**Kick-off memo: egg tray palletizing robot**

Builders of egg packing lines want to stop lifting full trays by hand, and ask us for a robot to put into their own fenced cells. Their fitters install it and run it from their own cabinet. The product is a six-axis arm on a pedestal, with a tool that handles both tray stacks and pallet dividers. We plan 80 a year.

- **Stack:** six plastic trays, 180 eggs, up to 300 x 300 x 330 mm and 12.5 kg. The cups under each tray stand at 48 mm pitch.
- **Dividers:** ribbed plastic, 1,200 x 900 mm, up to 3 kg, with two undercut lifting ribs 220 mm apart over their outer faces.
- **Rate:** 45,000 eggs an hour.
- **Working space:** stack centres up to 1,400 mm from the robot's centre, set down 150 to 1,500 mm above the floor, within 3 mm.
- **Payload:** 35 kg at the flange, tool included. Some builders fit tools of their own, so the flange follows ISO 9409-1-63-4-M6.
- **Foot of the arm:** four M16 bolts on a 300 mm square, for builders with their own stand.
- **Supply:** 200 V drive power, 1 kW on average, and air at 6 bar.
- **Installation:** floor area within 800 x 800 mm, and no single lift over 300 kg.
- **Duty:** 25,000 hours of egg palletizing in a damp room. The tool is washed daily.
- **Safety:** ISO 10218-1. When power fails, the arm must not sink and a divider must not drop.
- **Cost:** EUR 32,000 a robot ex works, and EUR 80,000 for all tooling.

We have machining, sheet metal, welding and assembly here. Regular suppliers offer castings, forgings, mouldings, extrusions, gears, heat treatment, coating, electronics and drive components.

The designer's answer:

**One stack at a time**

At 180 eggs a stack, 45,000 eggs an hour is 250 stacks, or 14.4 s each. Two stacks at once would weigh 25 kg, and with a tool of about 12.5 kg they pass the 35 kg payload. One stack it is.

Suction would lift only the top tray. A side clamp on the lowest tray, at a friction factor of 0.15, needs 125 / (2 x 0.15) = 417 N on a thin plastic edge. A fork presses on nothing, so I choose two tines, 96 mm either side of the middle, where they run between rows of cups.

Each tine is a 12 mm rod of 420 stainless. Half a stack acts 151 mm from the bar that holds it: 62.5 x 151 / 170 mm3 = 56 MPa, against about 345 at yield.

Nothing holds the stack down, which limits the swing. At 60 deg/s and 1.86 m radius it is thrown outward at 1.05² x 1.86 = 2.05 m/s². The controller therefore leans the fork back by 8 to 12 degrees and keeps the waist (J1) below 60 deg/s when loaded.

**Dividers on the same tool**

A parallel air gripper sits on the fork's back, so no tool change is needed. An outage can outlast its trapped air, so a spring also closes each jaw, with 50 N on the ribs. At full opening the spring presses with 91 N, which leaves 39 of the air's 130 N to open the jaw. The springs make the gripper 18 mm higher and about 0.45 kg heavier.

On the springs alone, friction would carry 2 x 0.15 x 50 = 15 N of a 29 N divider. The jaws therefore have lips that hook 13 mm under the ribs. Opened fully, the lips stand 240 mm apart and clear the ribs by 10 mm a side.

**Where the shoulder stands**

The links are 790 mm for the lower arm and 860 mm for the forearm, which lies 150 mm above the elbow axis. Shoulder to wrist is then at most 790 + 873 = 1,663 mm. The shoulder (J2) stands 150 mm out from the waist and 525 mm above the foot.

With the fork level, the wrist is 472 mm above the stack's underside, so it works between 622 and 1,972 mm. On an 850 mm pedestal the shoulder is at 1,375 mm, near the middle of that. The wrist reaches 1,633 mm out at the lowest place and 1,702 mm at the highest. A stack 1,400 mm out with the fork across puts the wrist at 1,449 mm. A 300 mm pedestal would give only 1,354 mm at the top.

**Motors at the joints, no counterbalance**

A parallel linkage could keep the elbow motor (J3) down at the shoulder, but its bars would restrict the elbow's 275 degrees of travel. A counterbalance would unload J2. Neither is needed if the torques close. I take 35 kg with its centre 100 mm beyond the flange, a gear efficiency of 0.8, and estimated link masses.

| Axis | Needed, N m | Available, N m |
|---|---|---|
| J2 | 35 x 9.81 x 1.86 = 639 for the payload; about 1,540 with the links | 14 x 160 x 0.8 = 1,792 |
| J3 | 35 x 9.81 x 1.07 = 367 for the payload; about 664 with the links | 5.8 x 150 x 0.8 = 696 |
| J4, J5 | 35 x 9.81 x 0.2 = 69 | 115 and 116 briefly, about 69 for long |
| J6 | at most 25 x 9.81 x 0.11 = 27, for tool and stack | 63, set by the reducer |

J1 lifts no weight and works only against inertia. With about 320 kg m² outstretched, the motor's own rotor included, its rated 980 N m gives 3.1 rad/s². The loose stack allows less: at 2 m/s² and 1.86 m radius, reaching 60 deg/s takes 1.05 x 1.86 / 2 = 1.0 s.

J1 to J5 have cycloidal reducers, and J6 a strain-wave unit. Play matters here: one arc minute at the waist moves a stack by about 0.5 mm. J1's reducer also carries the arm, on bearings good for 3,900 N m of tilt. J2's peak of 3,300 plus 190 for its offset stays below that.

**Three motor frames for six axes**

J1 and J2 share a 130 mm frame, J3 has a long 90 mm one, and J4 to J6 share a 60 mm one. I build them round bought stator and rotor packs. Complete motors would save bench work, but then seal, shaft end and length would be the seller's. The housings are sawn from extrusions.

A closed, uncooled motor bears about 16 kPa of shear at the air gap for long. The large one needs 14 / (π/2 x 0.076² x 0.1) = 15.4 kPa, and the medium one 15.1.

**Links cast in sand**

J2 has about 250 N m to spare, worth only 32 kg at the elbow. That leaves little room for iron out there, so lower arm, elbow casing, forearm and wrist are A356 aluminium, heat-treated to T6. The turret is ductile iron and the base cast iron.

At 80 a year, metal dies for the four aluminium castings would eat the tooling budget. Sand patterns suit it, and ask for 1.5 degrees of draft and for openings that carry the cores.

The lower arm stands on one side only. A forked arm would avoid the twist of about 180 N m that this brings, but would need a second bearing at each joint. Its second cheek would also stand where the J2 and J3 motors lie on their axes.

Fifteen M10 screws hold the arm to J2 by friction: 0.12 x 47.7 kN x 0.786 m = 4,500 N m, against 4,010 in a brake stop. A steel ring spreads their heads' pressure on the aluminium.

**Pedestal and tool from sheet**

The column is two bent halves of 6 mm S235, welded into an octagon between a 700 mm floor plate and a 400 mm top plate. The tool frame is laser-cut and bent sheet with one milled bar, TIG-welded, all in 304 because it is washed daily. Its adapter is 6061, and the jaw blocks are acetal.

**Leads that twist**

The harness's leads end in one plug on the base, with the air union and earth screw beside it. They rise through J1's hollow reducer. Over 700 mm of free lead takes J1's 170 degrees, 243 degrees a metre against 360 allowed. J6's leads have 450 mm for J5's 140 degrees, or 311.

Air and sensor lines run to the tool outside the forearm, in a 42 mm conduit. That keeps the wrist small, but the conduit limits its poses.

**Assembly and service**

Motors are built and their brake gaps gauged on the bench. Then follow pedestal, base, J1, turret, J2, lower arm, elbow, forearm with wrist, harness and tool. A pilot centres each link on J2, J3 and J5, and one dowel in a slot clocks it before the screws go in. Hubs slide onto keyed shafts and are drawn home by a screw, so no fitting force passes the bearings. Paired gauge holes let a fitter find each axis's zero again.

**Check against the brief**

- **Stack and dividers:** met by geometry for dividers, missed for the widest stacks: the back frame's side lips stand 300 mm apart, which leaves a 300 mm tray no play, so they must be set wider or cut back. Handling to be tested.
- **45,000 eggs an hour:** to be tested. A loaded 150-degree swing takes 150 / 60 + 1.0 = 3.5 s of the 14.4.
- **1,400 mm, from 150 to 1,500 mm high:** met by the arm with the fork pointing outward or across, since the wrist reaches 1,633 mm at the worse end. The conduit's bend out there is to be tested.
- **Within 3 mm:** to be tested.
- **35 kg:** met in torque at J2 and J6, where 35 kg at the same 0.11 m asks 38 N m of 63. To be tested at J3, where the margin is only 5% on estimated masses, and at J4 and J5, which sit at their motors' heat limit of about 69 N m if the load is held out for long. First the link masses must be worked out from the drawn parts; an axis that falls short needs a longer motor, and J3 a larger reducer too, as its present one is rated at only 700 N m. An upright stack asks J5 for only 12.5 x 9.81 x 0.23 = 28.
- **Flange and foot patterns:** met, with four M6 on a 63 mm circle and four M16 on a 300 mm square.
- **200 V and 6 bar:** met, as the motors are wound for 200 V and the gripper is made for 6 bar. The 1 kW average is to be tested.
- **Floor area:** met, 700 x 700 mm.
- **Lifts:** met by estimate, 250 kg for the arm and 150 kg for the pedestal.
- **25,000 hours:** to be tested. At 3 turns a minute and two thirds of rated torque, the cycloidal reducers give 6,000 x 5/3 x 1.5^(10/3) = 38,600 h. With 35 kg always held far out, J3 would give only about 11,900. J6's strain-wave unit and the flexing leads still need life sums of their own.
- **Damp room and washing:** stainless tool frame and sealed joints; to be tested, above all at the blackened flange and the bare aluminium adapter. Blackening doesn't stop rust, so the flange needs nickel plating, and the adapter anodizing.
- **Power failure:** met for the arm once its brakes have closed; its sag until then must be worked out from their closing time. J2's brake holds 22 N m against 1,540 / 160 = 9.6, J3's 10 against 4.4, and those of J4 to J6 hold 2 against 0.8 at most. The gripper's valve shuts all ports, so the jaws stay as they are, and once the air has leaked away the springs still press with 50 N. The controller carries dividers within 30 degrees of level, where the divider and a jaw's own 1.2 kg push that jaw open with (29 + 12) x 0.5 = 21 N. Along the ribs the divider then pulls with 29 x 0.5 = 15 N, against 15 N of friction there and 0.15 x 25 = 4 N on the lips. So the divider's need is met by these sums for an arm at rest; the hold while the air leaks is to be tested. A brake stop at J1 misses the need: at 22 m/s² it pushes the divider along its ribs with 3 x 22 = 66 N, against 2 x 0.15 x (130 + 50) = 54 N and about 4 on the lips, so the divider can slide along them. J1 needs a weaker brake, or the jaws rubber pads. For the stack, safety is missed: brakes that close during a loaded swing can throw it off the fork. ISO 10218-1 as a whole is to be tested.
- **Cost and tooling:** not costed, so EUR 32,000 and EUR 80,000 aren't shown; drives, castings and patterns must be priced. Sand patterns, shared motor frames and sheet-metal work serve them.

Weak spots:

- The loose stack limits speed, and needs a friction factor of about 0.15 along the tines. A brake stop at J1 slows it at 22 x 150 x 1.14 / 320 x 1.86 = 22 m/s² and can throw it off. Before release the fork needs a guard that shuts over the stack and across its front, and stays shut without power, which costs weight and time. Its drive, its way past the stacks already on the pallet, and a weight within the 35 - 25 = 10 kg that tool and stack leave have still to be worked out. The model doesn't have this guard.
- Far wrist poses bend the conduit too tightly, so the controller bars them. If the 1,400 mm reach needs one, the conduit must be rerouted.
- With 14% added for gear friction, brake stops may reach 22 x 150 x 1.14 = 3,760 N m at J1, 4,010 at J2, 1,710 at J3 and 182 at J6, above their reducers' peaks of 2,450, 3,300, 1,250 and 137. The J2 stop also exceeds J1's tilt rating. The reducer suppliers must confirm all five before release, or weaker brakes go in.
- The waist's stop dog yields when struck at speed, and is then renewed.
- Jaws left open without power creep shut on their springs as the air leaks, with up to 91 N. Before reaching in, a fitter lets them close with the valve's hand buttons. A pin to lock them open has still to be drawn.

design.py (build123d, millimetres) builds the pieces and their assembly, and ends with product, the parts list, where each made piece names the folder of its shop programs. Its other words: bodies: what moves as one, the first standing still; joins: how the copies of a body hold; joints: a tree, each at 0 in the pose drawn; couples: gears, screws, belts and cables; cables: drawn only; order: each copy with the way it comes from, and how far; show: about six seconds of the product at work; stands: false if it is held, hung or bolted down; mounted: what a wall, door or bench holds; carries: the load of its use; yearly: how many are made in a year; spec: the ratings, loads, sizes and flows of such a product; drives: what moves each axis; tools: tool points with their payload. Part 1 of 5:

FILE: design.py
"""Egg tray palletizing robot: a 35 kg six-axis arm on a pedestal, with a stack fork and a divider gripper."""

import math
from collections import namedtuple
from functools import cache

from build123d import *


# ---------------------------------------------------------------- axes and pose
PEDESTAL_H = 850
J2_OUT, J2_UP = 150, 525
LOWER_ARM_L = 790
ELBOW_UP = 150
FOREARM_L = 860
FLANGE_OUT = 100
POSE = {"J1": -50.5, "J2": 8, "J3": -0.5, "J4": 26, "J5": 61, "J6": -46}
TRAVEL = {"J1": (-170, 170), "J2": (-100, 160), "J3": (-190, 85), "J4": (-200, 200), "J5": (-140, 140), "J6": (-450, 450)}
ADAPTER_L, ADAPTER_TILT, ADAPTER_TURN = 38, 25, -32
GRIPPER_AT, GRIPPER_DIP = (-128, 0, -123), 22

BASE = Pos(0, 0, PEDESTAL_H)
TURRET = BASE * Rot(0, 0, POSE["J1"])
ARM = TURRET * Pos(J2_OUT, 0, J2_UP) * Rot(0, POSE["J2"], 0)
ELBOW = ARM * Pos(0, 0, LOWER_ARM_L) * Rot(0, POSE["J3"], 0)
FOREARM = ELBOW * Pos(0, 0, ELBOW_UP) * Rot(POSE["J4"], 0, 0)
WRIST = FOREARM * Pos(FOREARM_L, 0, 0) * Rot(0, POSE["J5"], 0)
FLANGE = WRIST * Pos(FLANGE_OUT, 0, 0) * Rot(POSE["J6"], 0, 0) * Rot(0, -90, 0)  # z points into the wrist
ADAPTER_FOOT = Pos(0, 0, -ADAPTER_L) * Rot(0, ADAPTER_TILT, 0) * Rot(0, 0, -ADAPTER_TURN)
TOOL = FLANGE * ADAPTER_FOOT  # x along the tines, z up the back frame
GRIPPER_SEAT = Pos(GRIPPER_AT) * Rot(0, -90 - GRIPPER_DIP, 0)  # z toward the prongs, x up along the jaws
GRIPPER = TOOL * GRIPPER_SEAT

# ---------------------------------------------------------------- screws, fits, drafts
PITCH = {3: 0.5, 4: 0.7, 5: 0.8, 6: 1, 8: 1.25, 10: 1.5, 12: 1.75, 14: 2, 16: 2}
TAP_DRILL = {3: 2.5, 4: 3.3, 5: 4.2, 6: 5, 8: 6.8, 10: 8.5, 12: 10.2, 14: 12, 16: 14}
CLEARANCE = {3: 3.4, 4: 4.5, 5: 5.5, 6: 6.6, 8: 9, 10: 11, 12: 13.5, 14: 15.5, 16: 18}
HEAD = {3: 5.5, 4: 7, 5: 8.5, 6: 10, 8: 13, 10: 16, 12: 18, 14: 21}
COUNTERBORE = {3: 6.5, 4: 8, 5: 10, 6: 11, 8: 15, 10: 18, 12: 20, 14: 24}
DRILL_POINT = 140
LEAD_IN = 0.6
PRESS, SLIP = 0.03, 0.04  # on the shaft
HUB_PRESS, RING_PRESS, BOND = 0.04, 0.01, 0.02  # in a bought hub; of a bearing's seat or a dowel (m5, m6); the gap for retaining compound
PUSH_FIT = 0.02  # a keyed hub goes on by hand
DOWEL_GRIP = 0.02  # the hole that keeps a dowel is reamed under size (P7), its mate H7
SLOT_PLAY = 0.7  # of a dowel along its slot, each way
O_RING_CORD, GROOVE_DEPTH, GROOVE_W = 2, 1.5, 2.6  # 25% squeeze, 80% fill
SQUEEZED = 0.8  # what is left of a flat gasket's thickness
# Socket screws are of class 12.9, on the tool A2-70; where a head bears on aluminium, the screw is tightened to 250 MPa under it (M6: 11 N m).
# All nuts, and all screws but the earth screws, are set with thread locker, which also seals the threads that open into a grease room.
DRAFT = math.tan(math.radians(1.5))

Holes = namedtuple("Holes", "plane points m d depth thread sink blind lead", defaults=[0])
Seat = namedtuple("Seat", "plane steps")  # a stepped bore: (diameter, depth) from the mouth inward


def facing(way, at):
    """The plane through a point that looks along an axis. Its own x and y: Y, Z on an X face; X, Z on a Y face; X, Y on a Z face, the first reversed on -X and +Y, the second on -Z."""
    z_dir, x_dir = {"+X": ((1, 0, 0), (0, 1, 0)), "-X": ((-1, 0, 0), (0, -1, 0)), "+Y": ((0, 1, 0), (-1, 0, 0)),
                    "-Y": ((0, -1, 0), (1, 0, 0)), "+Z": ((0, 0, 1), (1, 0, 0)), "-Z": ((0, 0, -1), (1, 0, 0))}[way]
    return Plane(origin=at, x_dir=x_dir, z_dir=z_dir)


def polar(radius, angles):
    return [(radius * math.cos(math.radians(a)), radius * math.sin(math.radians(a))) for a in angles]


def spaced(count, start=0):
    return [start + 360 * k / count for k in range(count)]


def corners(x, y):
    return [(x, y), (-x, y), (-x, -y), (x, -y)]


def tapped(plane, points, m, thread, sink=0, through=False):
    return Holes(plane, points, m, TAP_DRILL[m], sink + thread + (0 if through else 2 * PITCH[m]), sink + thread, sink, not through)


def port(plane, points, depth, m=8, pitch=1, thread=11, blind=False):
    """A fine thread for a nipple or a plug, drilled on into the room or the cross hole behind."""
    return Holes(plane, points, m, m - pitch, depth, thread, 0, blind)


def clear(plane, points, m, depth, sink=0):
    return Holes(plane, points, m, CLEARANCE[m], depth, 0, sink, False)


def plain(plane, points, d, depth, blind=False, lead=0):
    return Holes(plane, points, 0, d, depth, 0, 0, blind, lead)


def zero_hole(way, at):
    """A reamed hole on each side of a joint: the two pins of the mastering gauge enter them only at the axis's zero."""
    return plain(facing(way, at), CENTRE, 4, 7, blind=True)


def pitch_of(holes):
    return PITCH[holes.m] if holes.d == TAP_DRILL.get(holes.m) else holes.m - holes.d


def mating(holes, place, plane):
    """The same hole pattern as seen on another plane; place carries the holes' piece into that plane's piece."""
    return [tuple(plane.to_local_coords((place * Pos(holes.plane.from_local_coords(p))).position))[:2] for p in holes.points]


# ---------------------------------------------------------------- sketches and features
def outline(points):
    """A face through (x, y) or (x, y, corner radius) points."""
    spots, edges, ends = [Vector(p[0], p[1]) for p in points], [], []
    for k, p in enumerate(spots):
        radius = points[k][2] if len(points[k]) > 2 else 0
        a, b = (spots[k - 1] - p).normalized(), (spots[(k + 1) % len(spots)] - p).normalized()
        half = math.radians(a.get_angle(b)) / 2
        ends.append((p + a * (radius / math.tan(half)), p + (a + b).normalized() * (radius / math.sin(half) - radius), p + b * (radius / math.tan(half))) if radius else (p, None, p))
    for k, (start, middle, end) in enumerate(ends):
        if middle is not None:
            edges.append(Edge.make_three_point_arc(start, middle, end))
        if (ends[(k + 1) % len(ends)][0] - end).length > 1e-6:
            edges.append(Edge.make_line(end, ends[(k + 1) % len(ends)][0]))
    face = Face(Wire(edges))
    return face if face.normal_at().Z > 0 else -face


def wrapped(circles, inset=0.0):
    """A face wrapped counter-clockwise round (x, y, radius) circles; a negative radius is a hollow."""
    circles, touches, edges = [(Vector(x, y), r - inset) for x, y, r in circles], [], []
    for (a, ra), (b, rb) in zip(circles, circles[1:] + circles[:1]):
        touches.append(math.atan2(b.Y - a.Y, b.X - a.X) - math.acos((ra - rb) / (b - a).length))
    spot = lambda k, angle: circles[k][0] + Vector(math.cos(angle), math.sin(angle)) * circles[k][1]
    for k, (_, radius) in enumerate(circles):
        sweep = (touches[k] - touches[k - 1]) % math.tau - (math.tau if radius < 0 else 0)
        edges.append(Edge.make_three_point_arc(spot(k, touches[k - 1]), spot(k, touches[k] - sweep / 2), spot(k, touches[k])))
        edges.append(Edge.make_line(spot(k, touches[k]), spot((k + 1) % len(circles), touches[k])))
    return Face(Wire(edges))


def rounds(x0, x1, y0, y1, r):
    """The four circles of a rounded rectangle."""
    return [(x1 - r, y0 + r, r), (x1 - r, y1 - r, r), (x0 + r, y1 - r, r), (x0 + r, y0 + r, r)]


def strip(path, thickness, radius):
    """The section of a bent sheet: the metal lies left of the path."""
    spots, near, far = [Vector(p) for p in path], [], []
    ways = [(b - a).normalized() for a, b in zip(spots, spots[1:])]
    for p, a, b in zip(spots, ways[:1] + ways, ways + ways[-1:]):
        left, turn = Vector(-(a + b).Y, (a + b).X) / (1 + a.dot(b)) * thickness, a.cross(b).Z
        near.append((p.X, p.Y, 0 if abs(turn) < 1e-9 else radius + thickness * (turn > 0)))
        far.append((p.X + left.X, p.Y + left.Y, 0 if abs(turn) < 1e-9 else radius + thickness * (turn < 0)))
    return outline(near + far[::-1])


def chamfered(profile, size=LEAD_IN):
    """A (diameter, z) profile with its square outer corners broken."""
    spots, out = [Vector(d / 2, z) for d, z in profile], []
    sense = sum(a.cross(b).Z for a, b in zip(spots, spots[1:] + spots[:1]))
    for k, p in enumerate(spots):
        a, b = spots[k - 1] - p, spots[(k + 1) % len(spots)] - p
        cut = min(size, 0.4 * a.length, 0.4 * b.length)
        square = p.X > 0 and b.cross(a).Z * sense > 0 and abs(a.dot(b)) < 1e-9 and cut > 0.15
        out += [p + a.normalized() * cut, p + b.normalized() * cut] if square else [p]
    return [(2 * p.X, p.Y) for p in out]


def ring(bore, d, z0, z1):
    return [(bore, z0), (d, z0), (d, z1), (bore, z1)]


def revolved(profile, at=Plane.XY):
    """The solid of (diameter, z) or (diameter, z, corner radius) points about the plane's normal."""
    section = Plane(at.origin, at.x_dir, -at.y_dir) * outline([(p[0] / 2, *p[1:]) for p in profile])
    return Solid.revolve(section, 360, Axis(at.origin, at.z_dir))


def turn(profile, at=Plane.XY, mode=Mode.ADD):
    add(revolved(profile, at), mode=mode)


def prism(face, plane, z0, z1, mode=Mode.ADD):
    extrude(plane.offset(z0) * face, z1 - z0, dir=plane.z_dir, mode=mode)


def block(x0, x1, y0, y1, z0, z1, r=0, mode=Mode.ADD):
    prism(outline([(x0, y0, r), (x1, y0, r), (x1, y1, r), (x0, y1, r)]), Plane.XY, z0, z1, mode)


def lofted(plane, levels, ruled=True):
    """The solid through (height, face) levels over a plane."""
    return Solid.make_loft([(plane.offset(z) * face).outer_wire() for z, face in levels], ruled)


def drafted(circles, plane, z0, z1, parting=0, edge=0):
    """A cast body along the pull: full size at the parting, drafted both ways, its far edges rounded."""
    heights = sorted({z0, z1, min(max(parting, z0), z1)})
    body = lofted(plane, [(z, wrapped(circles, DRAFT * abs(z - parting))) for z in heights])
    rims = [e for e in body.edges() for z in (z0, z1) if z != parting and all(abs(plane.to_local_coords(e @ t).Z - z) < 1e-4 for t in (0, 0.5, 1))]
    return body.fillet(edge, rims) if edge else body


def inside_corners(body):
    """The edges in the hollows where a casting's shapes meet."""
    faces, found = [(face, face.edges()) for face in body.faces()], []
    for edge in body.edges():
        sides = [face.normal_at(edge @ 0.5) for face, edges in faces if any(edge.is_same(e) for e in edges)]
        if len(sides) == 2 and sides[0].dot(sides[1]) < 0.97 and body.solid().is_inside(edge @ 0.5 + (sides[0] - sides[1]).normalized() * 0.2):
            found.append(edge)
    return ShapeList(found)


def drill(*tables):
    """Cuts hole tables: lead-in or counterbore, thread at its major diameter, drilled depth, drill point."""
    for h in tables:
        profile, top = [(0, 0)] + [(h.d + 2 * h.lead, 0)] * (h.lead > 0), h.lead
        for d, depth in ((COUNTERBORE.get(h.m), h.sink), (h.m, h.thread), (h.d, h.depth)):
            if depth > top:
                profile, top = profile + [(d, -top), (d, -depth)], depth
        profile.append((0, -top - h.blind * h.d / 2 / math.tan(math.radians(DRILL_POINT / 2))))
        cutter = revolved(profile)
        add([cutter.moved(h.plane.location * Pos(x, y)) for x, y in h.points], mode=Mode.SUBTRACT)


def bore(*seats):
    """Cuts stepped bores, each step with its lead-in."""
    for seat in seats:
        profile, top = [(0, 0)], 0
        for d, depth in seat.steps:
            profile, top = profile + [(d + 2 * LEAD_IN, -top), (d, -top - LEAD_IN), (d, -depth)], depth
        turn(profile + [(0, -top)], seat.plane, Mode.SUBTRACT)


def dowel_slot(h):
    """A slot for a table's one dowel. It points at the plane's origin, so the dowel sets the angle and nothing else."""
    at = Vector(h.points[0])
    return wrapped([(p.X, p.Y, (h.d + PUSH_FIT) / 2) for p in (at + at.normalized() * s for s in (-SLOT_PLAY, SLOT_PLAY))])


def mill_slot(h):
    prism(dowel_slot(h), h.plane, -h.depth, 0, Mode.SUBTRACT)
    add(Solid.extrude_taper(h.plane.offset(-h.lead) * dowel_slot(h), h.plane.z_dir * h.lead, -45), mode=Mode.SUBTRACT)


def hexagon(across_flats):
    return outline(polar(across_flats / math.sqrt(3), spaced(6)))


def octagon(across_flats, across_diagonals, r=0):
    a = across_flats / 2
    b = across_diagonals / math.sqrt(2) - a
    return [(x, y, r) for x, y in ((a, -b), (a, b), (b, a), (-b, a), (-a, b), (-a, -b), (-b, -a), (b, -a))]


def turned_piece(profile, *holes):
    with BuildPart() as piece:
        turn(profile)
        drill(*holes)
    return piece.part


def flat_piece(face, thickness, *holes):
    with BuildPart() as piece:
        prism(face, Plane.XY, 0, thickness)
        drill(*holes)
    return piece.part


def top(z):
    return facing("+Z", (0, 0, z))


def underside(z):
    return facing("-Z", (0, 0, z))


CENTRE = [(0, 0)]

# ================================================================ servo motors, in three frames
# z = 0 is the flange face, and the shaft points to +z.
BEARINGS = {"6205": (25, 52, 15), "6003": (17, 35, 10), "6902": (15, 28, 7), "6900": (10, 22, 6), "6807": (35, 47, 7), "6808": (40, 52, 7), "6814": (70, 90, 10)}
BEARING = {number: (number, *sizes) for number, sizes in BEARINGS.items()}
# stack is the stator's length over its end turns, turns their height at each end, and overhang how far the front ones reach over the bearing's boss.
Motor = namedtuple("Motor", "frame spigot pcd screw shaft reach front housing bearing seal stator stack turns overhang rotor tie tie_r brake brake_r brake_screw cap shim socket_z torque amps holding channel rib guard")
MOTORS = {
    "Large": Motor(130, 110, 145, 8, 19, 45, 12, 172, BEARING["6205"], (40, 7), 118, 116, 8, 7, 76, 6, 64, (103, 43), 42, 5, (100, 35), 42, -168, 14, 25, 22, (16, 5), 11, 1),
    "Medium": Motor(90, 80, 100, 6, 14, 35, 9, 169, BEARING["6003"], (30, 7), 76, 122, 8, 0, 48, 4, 42.8, (72, 32), 28, 4, (70, 28), 25, -101, 5.8, 12, 10, (10, 4), 5, 1),
    "Small": Motor(60, 50, 70, 5, 12, 24, 7, 94, BEARING["6902"], (24, 5), 50, 54, 6, 0, 30, 3, 28.3, (48, 22), 19.5, 3, (50, 20), 20, -68, 1.6, 3.5, 2, (6, 3), 0, 0.3),
}
AXES = {"J1": ("Large", 180), "J2": ("Large", 180), "J3": ("Medium", 200), "J4": ("Small", 350), "J5": ("Small", 350), "J6": ("Small", 400)}  # motor, degrees a second
SPIGOT_H, SHIELD_PILOT, SHIELD_WALL, SEAL_WEB = 3, 3, 3, 1.5
BOSS_WALL = 8  # round a front bearing that stands within the end turns
SPIGOT_SEAT = SPIGOT_H + GROOVE_DEPTH  # an O-ring lies under the spigots of the two larger frames
MOTOR_GASKET_T = 0.3  # under the flange of the smallest: a steel shim, which keeps the screws' preload; the nitrile film on its faces is left out
# The front bearing floats as the motor warms. A wave washer presses on its outer ring with 130, 60 or 45 N, and so takes up the play of both bearings.
PRELOAD_GAP = 1.5
WAVE_WASHERS = {"Large": (42, 51.5, 0.6, 3), "Medium": (28, 34.5, 0.4, 2.5), "Small": (22, 27.5, 0.3, 2.5)}  # bore, diameter, strip, free height
# The rear bearing locates the shaft and sets the brake's gap: the brake's body clamps its outer ring, and the armature's hub lies between its inner ring and a shoulder of the shaft.
# Body and hub are a matched pair, flush at the back, so the gap is 0.2 +-0.06 whatever the housing's length and heat. It is gauged on the bench, before the shaft goes into the stator.
BRAKE_GAP, ARMATURE_T = 0.2, 5
SHIM_T = 0.5  # behind the outer ring; chosen in steps of 0.05 to the bearing's width
KEY = {12: (4, 4, 2.5, 14), 14: (5, 5, 3, 20), 19: (6, 6, 3.5, 28)}  # DIN 6885: width, height, depth in the shaft, length
KEY_BACK = 2
# Each hub slides on over its key, and a screw in the shaft's end draws it against the shoulder, so that no fitting force passes the bearings.
SHAFT_SHOULDER, END_GAP = SPIGOT_H + 2, 0.5  # the hub stands proud of the shaft's end
END_SCREW = {12: 4, 14: 5, 19: 6}
END_WASHER = {12: (17, 3, 12), 19: (25, 4, 20)}  # diameter, thickness, length of its screw
ENCODER_STUB, ENCODER_WALL, ENCODER_SCREW = 8, 2, 3
# The inner leads lie in a channel of the housing's wall, under the socket, and a bonded guard of insulating film shuts that channel off from the brake and its armature.
# The winding's leads (d 3.5, 2.2 or 1.3) enter it ahead of the guard; the brake's pair (d 1) leaves the body at its back, and enters behind the guard.
# Both are threaded out through the socket's hole before the shaft goes in, and the pair is drawn on as it does. The socket is wired last.
# On the two larger frames the socket stands on a rib, 13 and 8 over the stator's bore in the housing, so that the leads turn into it at three diameters' radius
SOCKET_RIB_W = 26
GUARD_LAP, GUARD_BACK, GUARD_ARC = 4, 6, 358  # past the armature's face, short of the brake's back, and round the bore; its seam lies opposite the channel
SOCKET_FOOT, SOCKET_PITCH, SOCKET_THREAD, SOCKET_D, SOCKET_H = 16, 1.5, 7, 24, 26  # the round power socket of the two larger frames
ELBOW_PLUG_D, ELBOW_PLUG_H, ELBOW_PLUG_L = 28, 54, 46  # its angled plug: barrel, height of the lead, reach
# The smallest frame has the flat socket of such motors. Its foot covers the hole for the inner leads, and its plug lies at the motor's rear and lifts off sideways.
# In the socket's own frame z stands on the housing, and y runs from that hole to the motor's front.
FLAT_SOCKET, FLAT_SOCKET_T, WINDING_HOLE_D = rounds(-10, 10, -33, 7, 2), 3, 8
FLAT_SOCKET_SCREWS = clear(top(FLAT_SOCKET_T), [(-7, -9), (7, -9)], 3, FLAT_SOCKET_T)
FLAT_PLUG_W, FLAT_PLUG_Y, FLAT_PLUG_H, FLAT_LEAD_H = 18, (-35, -14, -9), 11, 7  # y: back, front, end of the gland
PIN_D, PIN_L = 1.5, 5
POWER_PINS = [(x, y) for x in (-3, 3) for y in (-18, -23.5, -30.5)]  # three phases and earth 4 apart, the brake's pair 5.5 from them; the uneven rows key the plug
ENCODER_SOCKET_D, ENCODER_SOCKET_H = 11, 3
ENCODER_PLUG, ENCODER_LEAD_H, ENCODER_TURN = (12, 10, 14), 5.5, 45  # the smallest frame's angled plug: width, height, reach; it lies over the next flat of the housing


def pilot_d(bore):
    """A milled pilot for a bore; a large one takes more play."""
    return bore - (SLIP if bore <= 100 else 0.1)


def front_bearing_z(m):
    """The face of the front bearing that looks at the flange."""
    return SPIGOT_H - m.seal[1] - SEAL_WEB - PRELOAD_GAP


def rear_z(m):
    return -m.front - m.housing


def back_z(m):
    return rear_z(m) + SHIELD_PILOT - m.bearing[3] - 2 * SHIELD_WALL


def stator_z(m):
    return front_bearing_z(m) - m.bearing[3] - 2 + m.overhang


def is_small(m):
    return m == MOTORS["Small"]


def brake_z(m):
    """The plane of the brake's back, the rear shield's pilot and the rear bearing's face."""
    return rear_z(m) + SHIELD_PILOT


def tie_points(m):
    return polar(m.tie_r, (22.5, 157.5, 202.5, 337.5))


def motor_mount(m):
    return clear(underside(-m.front), polar(m.pcd / 2, spaced(4, 45)), m.screw, m.front)


def front_shield_outline(m):
    return outline([(x, y, m.frame / 12) for x, y in corners(m.frame / 2, m.frame / 2)])


def front_shield_seats(m):
    inner = front_bearing_z(m) - m.bearing[3]
    return [Seat(top(SPIGOT_H), [(m.seal[0], m.seal[1])]), Seat(underside(inner), [(m.bearing[2], m.bearing[3] + PRELOAD_GAP), (m.seal[0] - 3, m.bearing[3] + PRELOAD_GAP + SEAL_WEB)])]


def front_shield_holes(m):
    return [motor_mount(m), tapped(underside(-m.front), tie_points(m), m.tie, m.front, through=True)]


def bearing_boss_d(m):
    return m.bearing[2] + 2 * BOSS_WALL


def front_shield_boss(m):
    """The housing's pilot; where the end turns overhang the bearing, it steps down to a narrower boss."""
    inner, pilot = front_bearing_z(m) - m.bearing[3], pilot_d(m.stator)
    narrow = [(bearing_boss_d(m), inner), (bearing_boss_d(m), inner + m.overhang)] * (m.overhang > 0)
    return chamfered([(0, inner), *narrow, (pilot, inner + m.overhang), (pilot, -1), (0, -1)])


def make_front_shield(size):
    m = MOTORS[size]
    with BuildPart() as shield:
        prism(front_shield_outline(m), Plane.XY, -m.front, 0)
        turn(chamfered(ring(0, pilot_d(m.spigot), -1, SPIGOT_H)))
        turn(front_shield_boss(m))
        bore(*front_shield_seats(m))
        drill(*front_shield_holes(m))
    return shield.part


def make_motor_gasket():
    m, face = MOTORS["Small"], top(MOTOR_GASKET_T)
    return flat_piece(front_shield_outline(m), MOTOR_GASKET_T, plain(face, CENTRE, m.spigot + 0.4, MOTOR_GASKET_T), clear(face, motor_mount(m).points, m.screw, MOTOR_GASKET_T))


def motor_section(m, rib=0):
    points, x, y = octagon(m.frame, min(m.frame, m.pcd - HEAD[m.screw] - 1), 2), SOCKET_RIB_W / 2, -m.frame / 2
    return outline(points[:-1] + [(-x, y, 2), (-x, y - rib, 2), (x, y - rib, 2), (x, y, 2)] * (rib > 0) + points[-1:])


def lead_channel(m):
    width, depth = m.channel
    return wrapped(rounds(-width / 2, width / 2, -m.stator / 2 - depth, 0, 1))


def housing_ties(m):
    return clear(top(-m.front), tie_points(m), m.tie, m.housing)


def socket_seat(m):
    return facing("-Y", (0, -m.frame / 2 - m.rib, m.socket_z))


def socket_holes(m):
    wall = (m.frame - m.stator) / 2 + m.rib + 2
    if is_small(m):
        return [plain(socket_seat(m), CENTRE, WINDING_HOLE_D, wall), tapped(socket_seat(m), FLAT_SOCKET_SCREWS.points, FLAT_SOCKET_SCREWS.m, wall, through=True)]
    return [port(socket_seat(m), CENTRE, wall, SOCKET_FOOT, SOCKET_PITCH, SOCKET_THREAD)]


def housing_bore(m):
    return [(m.stator + 2 * LEAD_IN, -m.front), (m.stator, -m.front - LEAD_IN), (m.stator, rear_z(m) + LEAD_IN), (m.stator + 2 * LEAD_IN, rear_z(m))]


def make_motor_housing(size):
    m = MOTORS[size]
    with BuildPart() as housing:
        prism(motor_section(m, m.rib), Plane.XY, rear_z(m), -m.front)
        prism(lead_channel(m), Plane.XY, rear_z(m), -m.front, Mode.SUBTRACT)
        turn([(0, -m.front), *housing_bore(m), (0, rear_z(m))], mode=Mode.SUBTRACT)
        drill(housing_ties(m), *socket_holes(m))
    return housing.part


def guard_size(m):
    """The guard's outer radius, its rear and its front edge."""
    return (m.stator - SLIP) / 2, brake_z(m) + GUARD_BACK, brake_z(m) + m.brake[1] + GUARD_LAP


def make_lead_guard(size):
    m = MOTORS[size]
    r, z0, z1 = guard_size(m)
    with BuildPart() as guard:
        revolve(Plane.YZ * outline(ring(r - m.guard, r, z0, z1)), Axis.Z, GUARD_ARC)
    return guard.part


def rear_shield_holes(m):
    back, plate = underside(back_z(m)), rear_z(m) - back_z(m)
    return [clear(back, tie_points(m), m.tie, plate), clear(back, polar(m.brake_r, spaced(3, 90)), m.brake_screw, plate + SHIELD_PILOT),
            tapped(back, polar(m.brake_r, (0, 180)), ENCODER_SCREW, plate + SHIELD_PILOT, through=True)]


def rear_shield_seat(m):
    return Seat(top(brake_z(m)), [(m.bearing[2], m.bearing[3] + SHIM_T), (m.bearing[2] - 6, m.bearing[3] + 2 * SHIELD_WALL)])


def make_rear_shield(size):
    m = MOTORS[size]
    with BuildPart() as shield:
        prism(motor_section(m), Plane.XY, back_z(m), rear_z(m))
        turn(chamfered(ring(0, pilot_d(m.stator), rear_z(m) - 1, rear_z(m) + SHIELD_PILOT)))
        bore(rear_shield_seat(m))
        drill(*rear_shield_holes(m))
    return shield.part


def shaft_profile(m):
    seat, hub, middle = m.bearing[1] + RING_PRESS, m.bearing[1] + 1, m.bearing[1] + 4
    front, rear, end = front_bearing_z(m) - m.bearing[3], brake_z(m), back_z(m) - 9
    return chamfered([(0, end), (ENCODER_STUB - BOND, end), (ENCODER_STUB - BOND, rear - m.bearing[3] - 1), (seat, rear - m.bearing[3] - 1), (seat, rear + 0.5), (hub, rear + 1.5),
                      (hub, rear + m.brake[1]), (middle, rear + m.brake[1]), (middle, front), (seat, front), (seat, SPIGOT_H), (m.bearing[1] - 1, SHAFT_SHOULDER),
                      (m.shaft - PUSH_FIT, SHAFT_SHOULDER), (m.shaft - PUSH_FIT, m.reach), (0, m.reach)], 0.4)


def end_thread(d, plane):
    return tapped(plane, CENTRE, END_SCREW[d], 3 * END_SCREW[d] + 1)


def key_plane(d, end):
    """On the floor of the keyway near a shaft's end; x runs along the shaft."""
    return Plane((d / 2 - KEY[d][2], 0, end - KEY_BACK - KEY[d][3] / 2), (0, 0, 1), (1, 0, 0))


def key_outline(d, inset=0.0):
    width, _, _, length = KEY[d]
    return wrapped([(s * (length - width) / 2, 0, width / 2) for s in (-1, 1)], inset)


def make_motor_shaft(size):
    m = MOTORS[size]
    with BuildPart() as shaft:
        turn(shaft_profile(m))
        prism(key_outline(m.shaft, PRESS / 2), key_plane(m.shaft, m.reach), 0, m.shaft, Mode.SUBTRACT)  # P9
        drill(end_thread(m.shaft, top(m.reach)))
    return shaft.part


def make_end_washer(shaft):
    d, thickness, _ = END_WASHER[shaft]
    return turned_piece(ring(CLEARANCE[END_SCREW[shaft]], d, 0, thickness))


def make_key(d):
    return flat_piece(key_outline(d), KEY[d][1])


def hub_keyway(d):
    """How far a hub's keyway reaches from the axis."""
    return d / 2 + KEY[d][1] - KEY[d][2] + 0.3


def hub_length(size):
    return MOTORS[size].reach + END_GAP - SHAFT_SHOULDER


def make_stator(size):
    m = MOTORS[size]
    z1, z0, turns = stator_z(m), stator_z(m) - m.stack, m.turns
    return turned_piece([(m.rotor + 1, z1 - turns), (m.rotor + 5, z1 - turns), (m.rotor + 5, z1, 2), (m.stator - 6, z1, 2), (m.stator - 6, z1 - turns), (m.stator - SLIP, z1 - turns),
                         (m.stator - SLIP, z0 + turns), (m.stator - 6, z0 + turns), (m.stator - 6, z0, 2), (m.rotor + 5, z0, 2), (m.rotor + 5, z0 + turns), (m.rotor + 1, z0 + turns)])


def make_rotor(size):
    m = MOTORS[size]
    return turned_piece(chamfered(ring(m.bearing[1] + 4 + SLIP, m.rotor, stator_z(m) - m.stack + m.turns, stator_z(m) - m.turns)))


def brake_threads(m):
    return tapped(underside(brake_z(m)), polar(m.brake_r, spaced(3, 90)), m.brake_screw, 12)


def make_brake_body(size):
    m = MOTORS[size]
    (d, length), z0 = m.brake, brake_z(m)
    return turned_piece(ring(m.bearing[1] + 11, d, z0, z0 + length - ARMATURE_T - BRAKE_GAP), brake_threads(m))


def make_brake_disc(size):
    """The armature on its hub; the hub's nose bears on the inner ring alone."""
    m = MOTORS[size]
    (d, length), z0, seat, nose, hub = m.brake, brake_z(m), m.bearing[1] + 1 - HUB_PRESS, m.bearing[1] + 4, m.bearing[1] + 10
    face = z0 + length - ARMATURE_T
    return turned_piece([(seat, z0), (nose, z0), (nose, z0 + 1), (hub, z0 + 4), (hub, face), (d - 5, face), (d - 5, z0 + length), (seat, z0 + length)])


def make_bearing_shim(size):
    m = MOTORS[size]
    return turned_piece(ring(m.shim, m.bearing[2] - 0.1, 0, SHIM_T))


def make_wave_washer(size):
    """Three waves, 0.2 higher than their room; z = 0 is the floor of the bearing's seat."""
    *diameters, thickness, _ = WAVE_WASHERS[size]
    rise = PRELOAD_GAP + 0.2 - thickness
    rims = [Edge.make_spline([(*polar(d / 2, [a])[0], -rise * math.sin(math.radians(1.5 * a)) ** 2) for a in spaced(24)], periodic=True) for d in diameters]
    with BuildPart() as washer:
        add(Solid.extrude(Face.make_surface_from_curves(*rims), (0, 0, -thickness)))
    return washer.part


def encoder_socket(m):
    """On the mouth of the encoder's socket; y runs to the motor's front."""
    return Plane(Rot(0, 0, ENCODER_TURN * is_small(m)) * facing("-Y", (0, -m.cap[0] / 2 - ENCODER_SOCKET_H, back_z(m) - m.cap[1] / 2)).location)


def encoder_screws(m):
    return clear(underside(back_z(m) - m.cap[1]), polar(m.brake_r, (0, 180)), ENCODER_SCREW, m.cap[1], m.cap[1] - 6)


def make_encoder_cap(size):
    m = MOTORS[size]
    (d, length), z = m.cap, back_z(m)
    with BuildPart() as cap:
        turn([(d - 2 * ENCODER_WALL, z), (d, z), (d - 3, z - length, length / 4), (0, z - length), (0, z - length + ENCODER_WALL), (d - 3 - 2 * ENCODER_WALL, z - length + ENCODER_WALL, length / 4 - ENCODER_WALL)])
        for x, y in encoder_screws(m).points:
            turn(ring(0, 9, z - length + 1.5, z), Plane((x, y, 0)))
        turn(ring(0, ENCODER_SOCKET_D, -2 * ENCODER_SOCKET_H, 0), encoder_socket(m))
        drill(encoder_screws(m))
    return cap.part


def make_encoder_board(size):
    m = MOTORS[size]
    with BuildPart() as board:
        turn(ring(0, 2 * m.brake_r - 9.2, back_z(m) - 12.6, back_z(m) - 11))
        block(-4, 4, -4, 4, back_z(m) - 11, back_z(m) - 9.6)
    return board.part


def make_encoder_disc(size):
    m = MOTORS[size]
    z, seat = back_z(m), ENCODER_STUB
    return turned_piece([(seat, z - 1), (14, z - 1), (14, z - 7), (2 * m.brake_r - 12, z - 7), (2 * m.brake_r - 12, z - 9), (seat, z - 9)])


def make_encoder_plug():
    width, height, reach = ENCODER_PLUG
    with BuildPart() as plug:
        block(-width / 2, width / 2, -width / 2, reach - 5, 0, height, 2)
        fillet(plug.edges().group_by(Axis.Z)[-1], 1.5)
        turn(chamfered(ring(0, 6, 0, reach)), facing("+Y", (0, 0, ENCODER_LEAD_H)))
    return plug.part


def make_socket():
    with BuildPart() as socket:
        turn(chamfered(ring(0, SOCKET_FOOT, -4, 1), 0.5))
        prism(hexagon(SOCKET_FOOT + 5), Plane.XY, 0, 3)
        turn(chamfered(ring(0, SOCKET_D, 2, SOCKET_H)))
    return socket.part


def make_elbow_plug():
    """Its ring nut goes over the socket, and its lead leaves along y."""
    d, barrel = ELBOW_PLUG_D, facing("+Y", (0, 0, ELBOW_PLUG_H))
    with BuildPart() as plug:
        turn(chamfered(ring(0, d + 4, 9, SOCKET_H + 4), 1.5))
        turn([(0, SOCKET_H), (d, SOCKET_H), (d, ELBOW_PLUG_H + d / 2, 8), (0, ELBOW_PLUG_H + d / 2)])
        turn([(0, 0), (d - 4, 0), (d - 4, ELBOW_PLUG_L - 22), (d, ELBOW_PLUG_L - 22), (d, ELBOW_PLUG_L - 6), (d - 10, ELBOW_PLUG_L), (0, ELBOW_PLUG_L)], barrel)
        turn(ring(0, SOCKET_D, 0, SOCKET_H), mode=Mode.SUBTRACT)
    return plug.part


def make_flat_socket():
    with BuildPart() as socket:
        prism(wrapped(FLAT_SOCKET), Plane.XY, 0, FLAT_SOCKET_T)
        with BuildSketch(top(FLAT_SOCKET_T)):
            with Locations(*POWER_PINS):
                Circle(PIN_D / 2)
        extrude(amount=PIN_L)
        drill(FLAT_SOCKET_SCREWS)
    return socket.part


def make_flat_plug():
    back, front, gland = FLAT_PLUG_Y
    with BuildPart() as plug:
        block(-FLAT_PLUG_W / 2, FLAT_PLUG_W / 2, back, front, FLAT_SOCKET_T, FLAT_PLUG_H, 3)
        fillet(plug.edges().group_by(Axis.Z)[-1], 2)
        turn(chamfered(ring(0, 7, front - 1, gland)), facing("+Y", (0, 0, FLAT_LEAD_H)))
        drill(plain(underside(FLAT_SOCKET_T), [(x, -y) for x, y in POWER_PINS], PIN_D, PIN_L + 0.5))
    return plug.part


def make_inner_ring(number):
    d, od, width = BEARINGS[number]
    return turned_piece(ring(d, d + 0.32 * (od - d), 0, width))


def make_outer_ring(number):
    d, od, width = BEARINGS[number]
    return turned_piece(chamfered(ring(d + 0.32 * (od - d) + 0.1, od, 0, width), 0.3))


def make_lip_seal(d, od, width):
    """Closed at z = 0; the open side looks at what it keeps back."""
    return turned_piece([(od, 0), (od, width), (od - 2, width), (od - 2, 1.5), (d + 3, 1.5), (d + 3, width - 1), (d, width - 1), (d, width - 2.5), (d + 1, 0)])


def make_shaft_seal(size):
    return make_lip_seal(MOTORS[size].bearing[1], *MOTORS[size].seal)


# ================================================================ reducers, bought
# z = 0 is the face of the case that looks at the motor, and the output points to +z.
# Torques are for 6000 hours at a mean of 5 turns a minute; palletizing asks 3 turns and two thirds of the torque at most, which gives over 30,000 hours.
Reducer = namedtuple("Reducer", "name ratio od flange pilot back nose case_top hub race out bore case_holes out_holes crank_r crank_angle crank_d")
J1_CASE_SCREWS = polar(115, (22, 37, 52, *range(128, 269, 20)))
J2_OUT_SCREWS = polar(57, [a + b for a in spaced(3, 38) for b in (-27, -9, 9, 27)]) + polar(34, spaced(3, 38))
J3_OUT_SCREWS = polar(34, spaced(12, 15))
J4_CASE_SCREWS = polar(63.5, (75, 105, 135, 160, 185, 210, 310, 340))


def pairs(radius, apart):
    return polar(radius, [a + b for a in spaced(3, 90) for b in (-apart, apart)])


# At a friction factor of 0.12, J3's 24 case screws hold 2680 N m and its twelve carrier screws, at 47.7 kN each, 2330, against the 1710 of a brake stop.
# J2's fifteen carrier screws hold 4500 against its peak of 3300 and a brake stop of 4010, and J5's six 390 against its peak of 244.
REDUCERS = {
    "J1": Reducer("hollow cycloidal reducer 250, 37.5 to 1, 1000 N m, tilting moment 3900 N m, bore 70", 37.5, 250, 69, 192, 14, 0, 69, 160, 12, 75, 70,
                  tapped(underside(0), J1_CASE_SCREWS, 10, 22), clear(underside(-6), pairs(61, 17), 14, 81, 14.5), 62, 90, 18),
    "J2": Reducer("cycloidal reducer 222, 160 to 1, 1800 N m", 160, 222, 25, 190, 30, 190, 30, 156, 11, 57, 42,
                  clear(top(25), polar(103, spaced(16, 11.25)), 8, 25, 8.5), tapped(top(57), J2_OUT_SCREWS, 10, 20), 50, 98, 22),
    "J3": Reducer("cycloidal reducer 156, 150 to 1, 700 N m", 150, 156, 20, 126, 25, 0, 20, 104, 7, 40, 30,
                  clear(top(20), polar(70.5, spaced(24, 7.5)), 6, 20, 6.5), tapped(top(40), J3_OUT_SCREWS, 10, 16), 37, 30, 14),
    "J4": Reducer("hollow cycloidal reducer 140, 30 to 1, 120 N m, tilting moment 1100 N m, bore 30", 30, 140, 35, 112, 14, 0, 35, 88, 9, 42, 30,
                  tapped(underside(0), [(x, -y) for x, y in J4_CASE_SCREWS], 6, 15), clear(underside(-6), pairs(31, 18), 8, 48, 7), 32, 90, 10),
    "J5": Reducer("cycloidal reducer 110, 59 to 1, 122 N m, input to 3900 rpm", 59, 110, 16, 0, 1, 88, 30, 68, 6, 42, 16,
                  clear(underside(0), polar(49.5, spaced(10, 18)), 4, 16, 4.5), clear(underside(7), pairs(22.5, 21), 8, 35, 3.5), 23, 90, 8),
}
INPUT_TOP = {"J1": -18, "J4": -46}  # where the centre gear sits on a hollow input
J5_INPUT_END, J5_INPUT_SHOULDER = -10.5, 3
INPUT_SCREWS = {"J1": tapped(underside(INPUT_TOP["J1"]), polar(41.5, spaced(6)), 5, 9), "J4": tapped(underside(INPUT_TOP["J4"]), polar(21.5, spaced(6)), 3, 9),
                "J5": end_thread(MOTORS["Small"].shaft, underside(J5_INPUT_END))}
INPUT_D = {"J1": 94, "J2": 40, "J3": 28, "J4": 48, "J5": 15}
INPUT_WEB, DRAW_SCREW_L = 10, 25  # of the two inputs that sit on a motor's shaft
INPUT_BEARING, INPUT_BEARING_W = {"J1": (76, 90), "J4": (34, 42), "J5": (15, 24)}, 4  # of the inputs that no motor shaft carries; J5's has two, the others' second stands in the casting
FACE_RING = {"J1": 146, "J2": 12, "J3": 12, "J4": 76, "J5": 58}  # O-rings in the carriers' faces: round the screws that go through, or round the grease hole
GREASE_HOLE_D = 6
# Grease passes right through each reducer but J5's. The hollow ones have a hole beside a crank, within the O-ring of the carrier's face, which leads to a port in the base or the forearm.
GREASE_WAYS = {axis: plain(top(REDUCERS[axis].out), polar(radius, [angle]), GREASE_HOLE_D, depth) for axis, radius, angle, depth in (("J1", 68, 188, 31), ("J4", 32, 310, 21))}
# The pilot alone centres each link, and the screws' friction carries its torque. One dowel, pressed into the carrier on the bench, enters a slot of the link
# once the pilot guides it, and so clocks the link before a screw goes in.
OUT_PINS = {axis: plain(top(REDUCERS[axis].out), polar(radius, [angle]), d, depth, lead=LEAD_IN)
            for axis, radius, angle, d, depth in (("J2", 68, 81, 10, 12), ("J3", 45, 90, 6, 8), ("J5", 23, 90, 6, 8))}


def reducer_layers(r):
    """Where the first bearing, the two discs, the second bearing and the seal begin, and where the case ends."""
    z0 = 8 - r.back
    return [z0 + f * (r.case_top - z0) for f in (0, 0.23, 0.45, 0.67, 0.9, 1)]


def input_bearings(axis):
    z = reducer_layers(REDUCERS[axis])
    return [] if axis not in INPUT_BEARING else [z[0]] if axis in INPUT_TOP else [z[0], z[3] + 0.2]


def o_ring_seat(r):
    """Diameter and height of the groove in the case's pilot."""
    return ((r.pilot or r.nose) - 2 * GROOVE_DEPTH, -3.5 if r.pilot else r.flange + 4)


def face_groove(d, z0):
    turn(ring(d, d + 2 * GROOVE_W, z0, z0 + GROOVE_DEPTH), mode=Mode.SUBTRACT)


def make_reducer_case(axis):
    r = REDUCERS[axis]
    z, seat = reducer_layers(r), r.hub + 2 * r.race
    rear = [(r.pilot - SLIP, -r.back), (r.pilot - SLIP, 0)] if r.pilot else []
    front = [(r.nose - SLIP, r.flange), (r.nose - SLIP, r.case_top)] if r.nose else []
    groove_d, groove_z = o_ring_seat(r)
    with BuildPart() as case:
        turn(chamfered([(seat, -r.back if r.pilot else 0), *rear, (r.od, 0), (r.od, r.flange), *front, (seat, r.case_top), (seat, z[3]), (r.hub + r.race, z[3]), (r.hub + r.race, z[1]), (seat, z[1])]))
        turn(ring(groove_d, groove_d + 6, groove_z - GROOVE_W / 2, groove_z + GROOVE_W / 2), mode=Mode.SUBTRACT)
        drill(r.case_holes)
    return case.part


def post_points(r):
    """The carrier's posts stand under those of its screws that lie between the cranks."""
    return [p for p in mating(r.out_holes, Location(), Plane.XY) if all(math.dist(p, crank) > r.crank_d for crank in crank_points(r))]


def crank_points(r):
    return polar(r.crank_r, spaced(3, r.crank_angle))


def make_reducer_output(axis):
    r = REDUCERS[axis]
    z = reducer_layers(r)
    with BuildPart() as carrier:
        turn(ring(r.bore, r.hub - SLIP, z[0], z[1] - 0.2))
        turn(chamfered(ring(r.bore if axis in INPUT_TOP else 0 if axis in INPUT_BEARING else GREASE_HOLE_D, r.hub - SLIP, z[3] + 0.2, r.out)))
        face_groove(FACE_RING[axis], r.out - GROOVE_DEPTH)
        with BuildSketch(Plane.XY.offset(z[0])):
            with Locations(*post_points(r)):
                Circle(CLEARANCE[r.out_holes.m] / 2 + 1.5)
        extrude(amount=z[4] - z[0])
        for z0 in input_bearings(axis):
            turn(ring(0, INPUT_BEARING[axis][1] + SLIP, z0, z0 + INPUT_BEARING_W), mode=Mode.SUBTRACT)
        drill(plain(underside(z[0]), [(x, -y) for x, y in crank_points(r)], r.crank_d, z[4] - z[0]), r.out_holes, *[table[axis] for table in (OUT_PINS, GREASE_WAYS) if axis in table])
    return carrier.part


def make_cycloidal_disc(axis):
    r = REDUCERS[axis]
    z, rim = reducer_layers(r), (r.hub + r.race) / 2 - 0.5
    with BuildPart() as disc:
        with BuildSketch():
            Circle(rim)
            with PolarLocations(rim + rim / 40, 24):
                Circle(rim / 16, mode=Mode.SUBTRACT)
            with Locations(*post_points(r)):
                Circle(CLEARANCE[r.out_holes.m] / 2 + 2.5, mode=Mode.SUBTRACT)
            with Locations(*crank_points(r)):
                Circle(r.crank_d / 2, mode=Mode.SUBTRACT)
            Circle(r.bore / 2, mode=Mode.SUBTRACT)
        extrude(amount=z[2] - z[1] - 1)
    return disc.part


def make_crankshaft(axis):
    r = REDUCERS[axis]
    z, gear = reducer_layers(r), min(2 * r.crank_r - INPUT_D[axis] - 1, 1.9 * r.crank_d)
    return turned_piece([(0, z[0] - 6.5), (gear, z[0] - 6.5), (gear, z[0] - 0.5), (r.crank_d, z[0] - 0.5), (r.crank_d, z[4]), (0, z[4])])


def make_main_bearing(axis):
    r = REDUCERS[axis]
    z = reducer_layers(r)
    return turned_piece(chamfered(ring(r.hub + SLIP, r.hub + 2 * r.race, 0, z[1] - z[0])))


def make_reducer_seal(axis):
    r = REDUCERS[axis]
    z = reducer_layers(r)
    return turned_piece([(r.hub - r.race / 4, z[4]), (r.hub + 2 * r.race, z[4]), (r.hub + 2 * r.race, z[5]), (r.hub + r.race / 4, z[5])])


def make_hollow_input(axis):
    r = REDUCERS[axis]
    z, nose, d = reducer_layers(r)[0], INPUT_BEARING[axis][0] - SLIP, INPUT_D[axis] - SLIP
    return turned_piece(chamfered([(r.bore, INPUT_TOP[axis]), (d, INPUT_TOP[axis]), (d, z - 0.2), (nose, z - 0.2), (nose, z + INPUT_BEARING_W - 0.2), (r.bore, z + INPUT_BEARING_W - 0.2)]), INPUT_SCREWS[axis])


def make_input_bearing(axis):
    return turned_piece(chamfered(ring(*INPUT_BEARING[axis], 0, INPUT_BEARING_W - 0.05), 0.3))

def make_input_gear(axis, seat, motor_seat):
    """The input of a solid reducer, bored and keyed for its motor, with a hole for the draw screw."""
    m, nose, flange_z = MOTORS[AXES[axis][0]], reducer_layers(REDUCERS[axis])[1], seat.to_local_coords(motor_seat.origin).Z
    z0, floor = flange_z + SHAFT_SHOULDER, flange_z + m.reach + END_GAP
    with BuildPart() as gear:
        turn(chamfered([(m.shaft, z0), (INPUT_D[axis], z0), (INPUT_D[axis], nose), (0, nose), (0, floor), (m.shaft, floor)], 0.4))
        block(0, hub_keyway(m.shaft), -KEY[m.shaft][0] / 2, KEY[m.shaft][0] / 2, z0, floor, mode=Mode.SUBTRACT)
        drill(clear(top(nose), CENTRE, END_SCREW[m.shaft], nose - floor, nose - floor - INPUT_WEB))
    return gear.part


def make_j5_input():
    d, collar, (rear, front) = MOTORS["Small"].shaft, INPUT_BEARING["J5"][1] - 4, input_bearings("J5")
    with BuildPart() as shaft:
        turn(chamfered([(0, J5_INPUT_END), (d - PUSH_FIT, J5_INPUT_END), (d - PUSH_FIT, J5_INPUT_SHOULDER), (collar, J5_INPUT_SHOULDER), (collar, rear - 0.2),
                        (INPUT_D["J5"] - SLIP, rear - 0.2), (INPUT_D["J5"] - SLIP, front + INPUT_BEARING_W - 0.2), (0, front + INPUT_BEARING_W - 0.2)], 0.4))
        block(0, hub_keyway(d) - 0.3, -KEY[d][0] / 2, KEY[d][0] / 2, J5_INPUT_END + 1, J5_INPUT_SHOULDER - 1)
        drill(INPUT_SCREWS["J5"])
    return shaft.part


def make_o_ring(d):
    with BuildPart() as o_ring:
        Torus((d + O_RING_CORD) / 2, O_RING_CORD / 2)
    return o_ring.part


WAVE_NAME, WAVE_RATIO = "strain wave reducer unit 25, 80 to 1, 63 N m, on a sealed crossed roller bearing", 80
WAVE_OD, WAVE_FLANGE, WAVE_PILOT, WAVE_BODY, WAVE_OUT, WAVE_HUB, WAVE_RING = 110, 10, 84, 90, 42, 62, 87
WAVE_CASE_SCREWS = clear(top(WAVE_FLANGE), polar(49.5, spaced(8, 22.5)), 4, WAVE_FLANGE)
# The flange's screws hold 200 N m at a friction factor of 0.1, against a peak of 137; the dowel bears that peak by itself, and keeps the zero.
WAVE_OUT_SCREWS = tapped(top(WAVE_OUT), polar(26.5, spaced(8, 22.5)), 5, 13)
WAVE_DOWEL = plain(top(WAVE_OUT), [(26, 0)], 6, 11.5, lead=LEAD_IN)


def make_wave_case():
    with BuildPart() as case:
        turn(chamfered([(64.5, -4), (WAVE_PILOT - SLIP, -4), (WAVE_PILOT - SLIP, 0), (WAVE_OD, 0), (WAVE_OD, WAVE_FLANGE), (WAVE_BODY, WAVE_FLANGE), (WAVE_BODY, WAVE_OUT - 3),
                        (WAVE_HUB + 1, WAVE_OUT - 3), (WAVE_HUB + 1, WAVE_OUT - 5), (80, WAVE_OUT - 5), (80, WAVE_OUT - 16), (68, WAVE_OUT - 16), (68, 10), (64.5, 10)]))
        face_groove(WAVE_RING, 0)
        drill(WAVE_CASE_SCREWS)
    return case.part


def make_crossed_rollers():
    return turned_piece(chamfered(ring(WAVE_HUB + SLIP, 80, WAVE_OUT - 16, WAVE_OUT - 5)))


def make_flexspline():
    return turned_piece([(62, -2), (64, -2), (64, WAVE_OUT - 18), (WAVE_HUB - SLIP, WAVE_OUT - 18), (WAVE_HUB - SLIP, WAVE_OUT - LEAD_IN), (WAVE_HUB - SLIP - 2 * LEAD_IN, WAVE_OUT),
                         (0, WAVE_OUT), (0, WAVE_OUT - 19), (62, WAVE_OUT - 19)], WAVE_OUT_SCREWS, WAVE_DOWEL)


def make_wave_generator():
    """z = 0 is the hub's face on the motor shaft's shoulder."""
    d, length = MOTORS["Small"].shaft, hub_length("Small")
    with BuildPart() as generator:
        turn(chamfered([(d, 0), (22, 0), (22, 8), (61.5, 8), (61.5, length), (d, length)], 0.4))
        block(0, hub_keyway(d), -KEY[d][0] / 2, KEY[d][0] / 2, 0, length, mode=Mode.SUBTRACT)
    return generator.part


# ================================================================ spur gears and cable pipes
# The teeth stand on z = 0. The hub hangs below them, as (diameter, depth) steps; the recess (diameter, depth) lies in the top face.
# The flanks are honed to quality 6 after hardening, for 8 to 10 m/s at full speed; the honing is left out
Gear = namedtuple("Gear", "module teeth width bore hub recess keyed")
BACKLASH, PRESSURE_ANGLE = 0.08, 20
IDLER_BEARING, IDLER_LIP = BEARING["6900"], (19, 2)
CENTRE_BEARING, CENTRE_SHOULDER, GEAR_PILOT = {"J1": BEARING["6814"], "J4": BEARING["6807"]}, 8, 2
BEARING_FLOAT = 0.4  # room behind the bearing of a centre gear


def keyed_gear(module, teeth, width, bore, hub, length):
    """The end washer lies in the recess, this length from the hub's face."""
    return Gear(module, teeth, width, bore, [hub], (END_WASHER[bore][0] + 1, hub[1] + width - length), True)


def hollow_gear(axis, module, teeth, width, bore, shoulder):
    """Screwed to the reducer's input; its hub runs in a bearing in the casting."""
    _, d, _, seat = CENTRE_BEARING[axis]
    return Gear(module, teeth, width, bore, [(shoulder, CENTRE_SHOULDER), (d + RING_PRESS, CENTRE_SHOULDER + seat)], (INPUT_D[axis], GEAR_PILOT), False)


GEARS = {"J1 pinion": keyed_gear(2, 22, 22, MOTORS["Large"].shaft, (36, 29.5), hub_length("Large")), "J1 centre gear": hollow_gear("J1", 2, 88, 20, 64, 73),
         "J4 pinion": keyed_gear(1.25, 24, 14, MOTORS["Small"].shaft, (22, 18), hub_length("Small")), "J4 centre gear": hollow_gear("J4", 1.25, 72, 12, 30, 37),
         "J5 pinion": keyed_gear(1.5, 22, 11, MOTORS["Small"].shaft, (22, 14), hub_length("Small")),
         "J5 idler": Gear(1.5, 52, 10, IDLER_LIP[0], [], (IDLER_BEARING[2] + BOND, 10 - IDLER_LIP[1]), False),
         "J5 gear": keyed_gear(1.5, 34, 11, MOTORS["Small"].shaft, (22, 8), J5_INPUT_SHOULDER - J5_INPUT_END + END_GAP)}
GEAR_HOLES = {f"{axis} centre gear": [clear(underside(0), INPUT_SCREWS[axis].points, INPUT_SCREWS[axis].m, GEARS[f"{axis} centre gear"].width)] for axis in INPUT_TOP}


def centres(a, b):
    return GEARS[a].module * (GEARS[a].teeth + GEARS[b].teeth) / 2


def gear_outline(g):
    """Involute teeth, the first on +x."""
    pitch, angle = g.module * g.teeth / 2, math.radians(PRESSURE_ANGLE)
    base, root, tip = pitch * math.cos(angle), pitch - 1.25 * g.module, pitch + g.module
    involute = lambda a: math.tan(a) - a
    half = lambda r: (math.pi * g.module / 2 - BACKLASH) / (2 * pitch) + involute(angle) - involute(math.acos(min(base / r, 1)))
    spot = lambda r, a: Vector(r * math.cos(a), r * math.sin(a))
    foot, step, edges = root + 0.35 * g.module, math.tau / g.teeth, []
    radii, flare = [foot + (tip - foot) * k / 5 for k in range(6)], half(foot) + 0.3 * g.module / root
    for a in (k * step for k in range(g.teeth)):
        edges += [Edge.make_spline([spot(root, a - flare)] + [spot(r, a - half(r)) for r in radii]), Edge.make_three_point_arc(spot(tip, a - half(tip)), spot(tip, a), spot(tip, a + half(tip))),
                  Edge.make_spline([spot(r, a + half(r)) for r in radii[::-1]] + [spot(root, a + flare)]), Edge.make_three_point_arc(spot(root, a + flare), spot(root, a + step / 2), spot(root, a + step - flare))]
    return Face(Wire(edges))


def hub_end(g):
    return -g.hub[-1][1] if g.hub else 0


def gear_bore(g):
    """Recess and bore from the top face down, as (diameter, z)."""
    (d, depth), end = g.recess, hub_end(g)
    floor = g.width - depth
    return [(d + 0.8, g.width), (d, g.width - 0.4), (d, floor), (g.bore + 0.8, floor), (g.bore, floor - 0.4), (g.bore, end + 0.4), (g.bore + 0.8, end)]


def gear_hub(g):
    """The hub from its end up to the teeth, as (diameter, z)."""
    profile, z = [], 0
    for d, depth in g.hub:
        profile, z = [(d, -depth), (d, z)] + profile, -depth
    return profile and [(profile[0][0] - 0.8, z), (profile[0][0], z + 0.4), *profile[1:]]


def make_gear(name):
    g = GEARS[name]
    with BuildPart() as gear:
        prism(gear_outline(g), Plane.XY, 0, g.width)
        if g.hub:
            turn([(0, hub_end(g)), *gear_hub(g), (0, 0)])
        turn([(0, g.width), *gear_bore(g), (0, hub_end(g))], mode=Mode.SUBTRACT)
        if g.keyed:
            block(0, hub_keyway(g.bore), -KEY[g.bore][0] / 2, KEY[g.bore][0] / 2, hub_end(g), g.width, mode=Mode.SUBTRACT)
        drill(*GEAR_HOLES.get(name, []))
    return gear.part


Pipe = namedtuple("Pipe", "bore d collar collar_h length seal")
PIPES = {"J1": Pipe(54, 60, 78, 5, 152, (60, 80, 8)), "J4": Pipe(23, 28, 38, 5, 130, (28, 40, 7))}
SEAL_LEAD_IN = 18  # degrees, DIN 3760; the reducer's pilot guides the turret before its seal meets this cone


def pipe_profile(axis):
    """The carrier clamps the collar, and an O-ring lies in the rebate under it."""
    p = PIPES[axis]
    rebate, tip = p.collar - 2 * GROOVE_DEPTH, p.bore + 2
    cone = (p.d - tip) / 2 / math.tan(math.radians(SEAL_LEAD_IN))
    return chamfered([(p.bore, 0), (rebate, 0), (rebate, GROOVE_W), (p.collar - 0.1, GROOVE_W), (p.collar - 0.1, p.collar_h), (p.d, p.collar_h), (p.d, p.length - cone), (tip, p.length), (p.bore, p.length)], 0.4)


def make_cable_pipe(axis):
    return turned_piece(pipe_profile(axis))


BUSHES, BUSH_GRIP = {"J1": (48, 60, 5, 14), "J4": (20, 27, 3, 10)}, 0.08  # bore, the lip's diameter and height, depth in the pipe


def make_pipe_bush(axis):
    """Lines the mouth where the leads turn against the pipe; z = 0 is the pipe's end."""
    (bore_d, lip, height, depth), seat = BUSHES[axis], PIPES[axis].bore + BUSH_GRIP
    return turned_piece([(bore_d + 1.4, -depth), (seat - 1, -depth), (seat, 1 - depth), (seat, 0), (lip, 0), (lip, height, 0.3 * height), (bore_d, height, 0.65 * height), (bore_d, 3 - depth)])


IDLER_PIN_D, IDLER_PIN_H, IDLER_PIN_SEAT = 13, 7, 2
IDLER_PIN_L = IDLER_PIN_H + IDLER_BEARING[3] - 0.2  # short of the ring, so that the washer clamps it
IDLER_PIN_PROFILE = chamfered([(0, 0), (IDLER_PIN_D - SLIP, 0), (IDLER_PIN_D - SLIP, IDLER_PIN_H), (IDLER_BEARING[1] + RING_PRESS, IDLER_PIN_H), (IDLER_BEARING[1] + RING_PRESS, IDLER_PIN_L), (0, IDLER_PIN_L)], 0.3)


def make_idler_pin():
    return turned_piece(IDLER_PIN_PROFILE, clear(underside(0), CENTRE, 5, IDLER_PIN_L))

# ================================================================ pedestal
FLOOR_PLATE, TOP_PLATE, PLATE_T = 700, 400, 20
TOP_PLATE_T = PLATE_T - 2  # faced after welding
COLUMN_AF, COLUMN_T, COLUMN_R, COLUMN_H = 340, 6, 8, PEDESTAL_H - PLATE_T - TOP_PLATE_T
FOOT, FOOT_T, FOOT_BOLTS = 343, 20, corners(150, 150)
FOOT_DOWELS = plain(top(TOP_PLATE_T), [(160, 115), (-160, -115)], 10 - DOWEL_GRIP, 12, blind=True)
PEDESTAL_EARTH = tapped(top(TOP_PLATE_T), [(-186, 45)], 5, 10)
ANCHORS = corners(310, 310) + polar(310, spaced(4))
VENT_D = 60
BASKET_W, BASKET_D, BASKET_Z, BASKET_PITCH, BASKET_WIRE = 100, 50, (70, 670), 100, 4.5
BASKET_SCREWS = tapped(facing("-X", (-COLUMN_AF / 2, 0, 0)), [(y, z) for y in (-25, 25) for z in (120, 620)], 6, COLUMN_T, through=True)
PLATE_HOLES = {"floor": clear(top(PLATE_T), ANCHORS, 16, PLATE_T), "top": clear(top(TOP_PLATE_T), FOOT_BOLTS, 16, TOP_PLATE_T)}


def make_floor_plate():
    return flat_piece(outline([(x, y, 10) for x, y in corners(FLOOR_PLATE / 2, FLOOR_PLATE / 2)]), PLATE_T, PLATE_HOLES["floor"])


def top_plate_outline():
    return outline([(x, y, 6) for x, y in corners(TOP_PLATE / 2, TOP_PLATE / 2)]) - Circle(VENT_D / 2, mode=Mode.PRIVATE)


def make_top_plate():
    return flat_piece(top_plate_outline(), TOP_PLATE_T, PLATE_HOLES["top"], FOOT_DOWELS, PEDESTAL_EARTH)
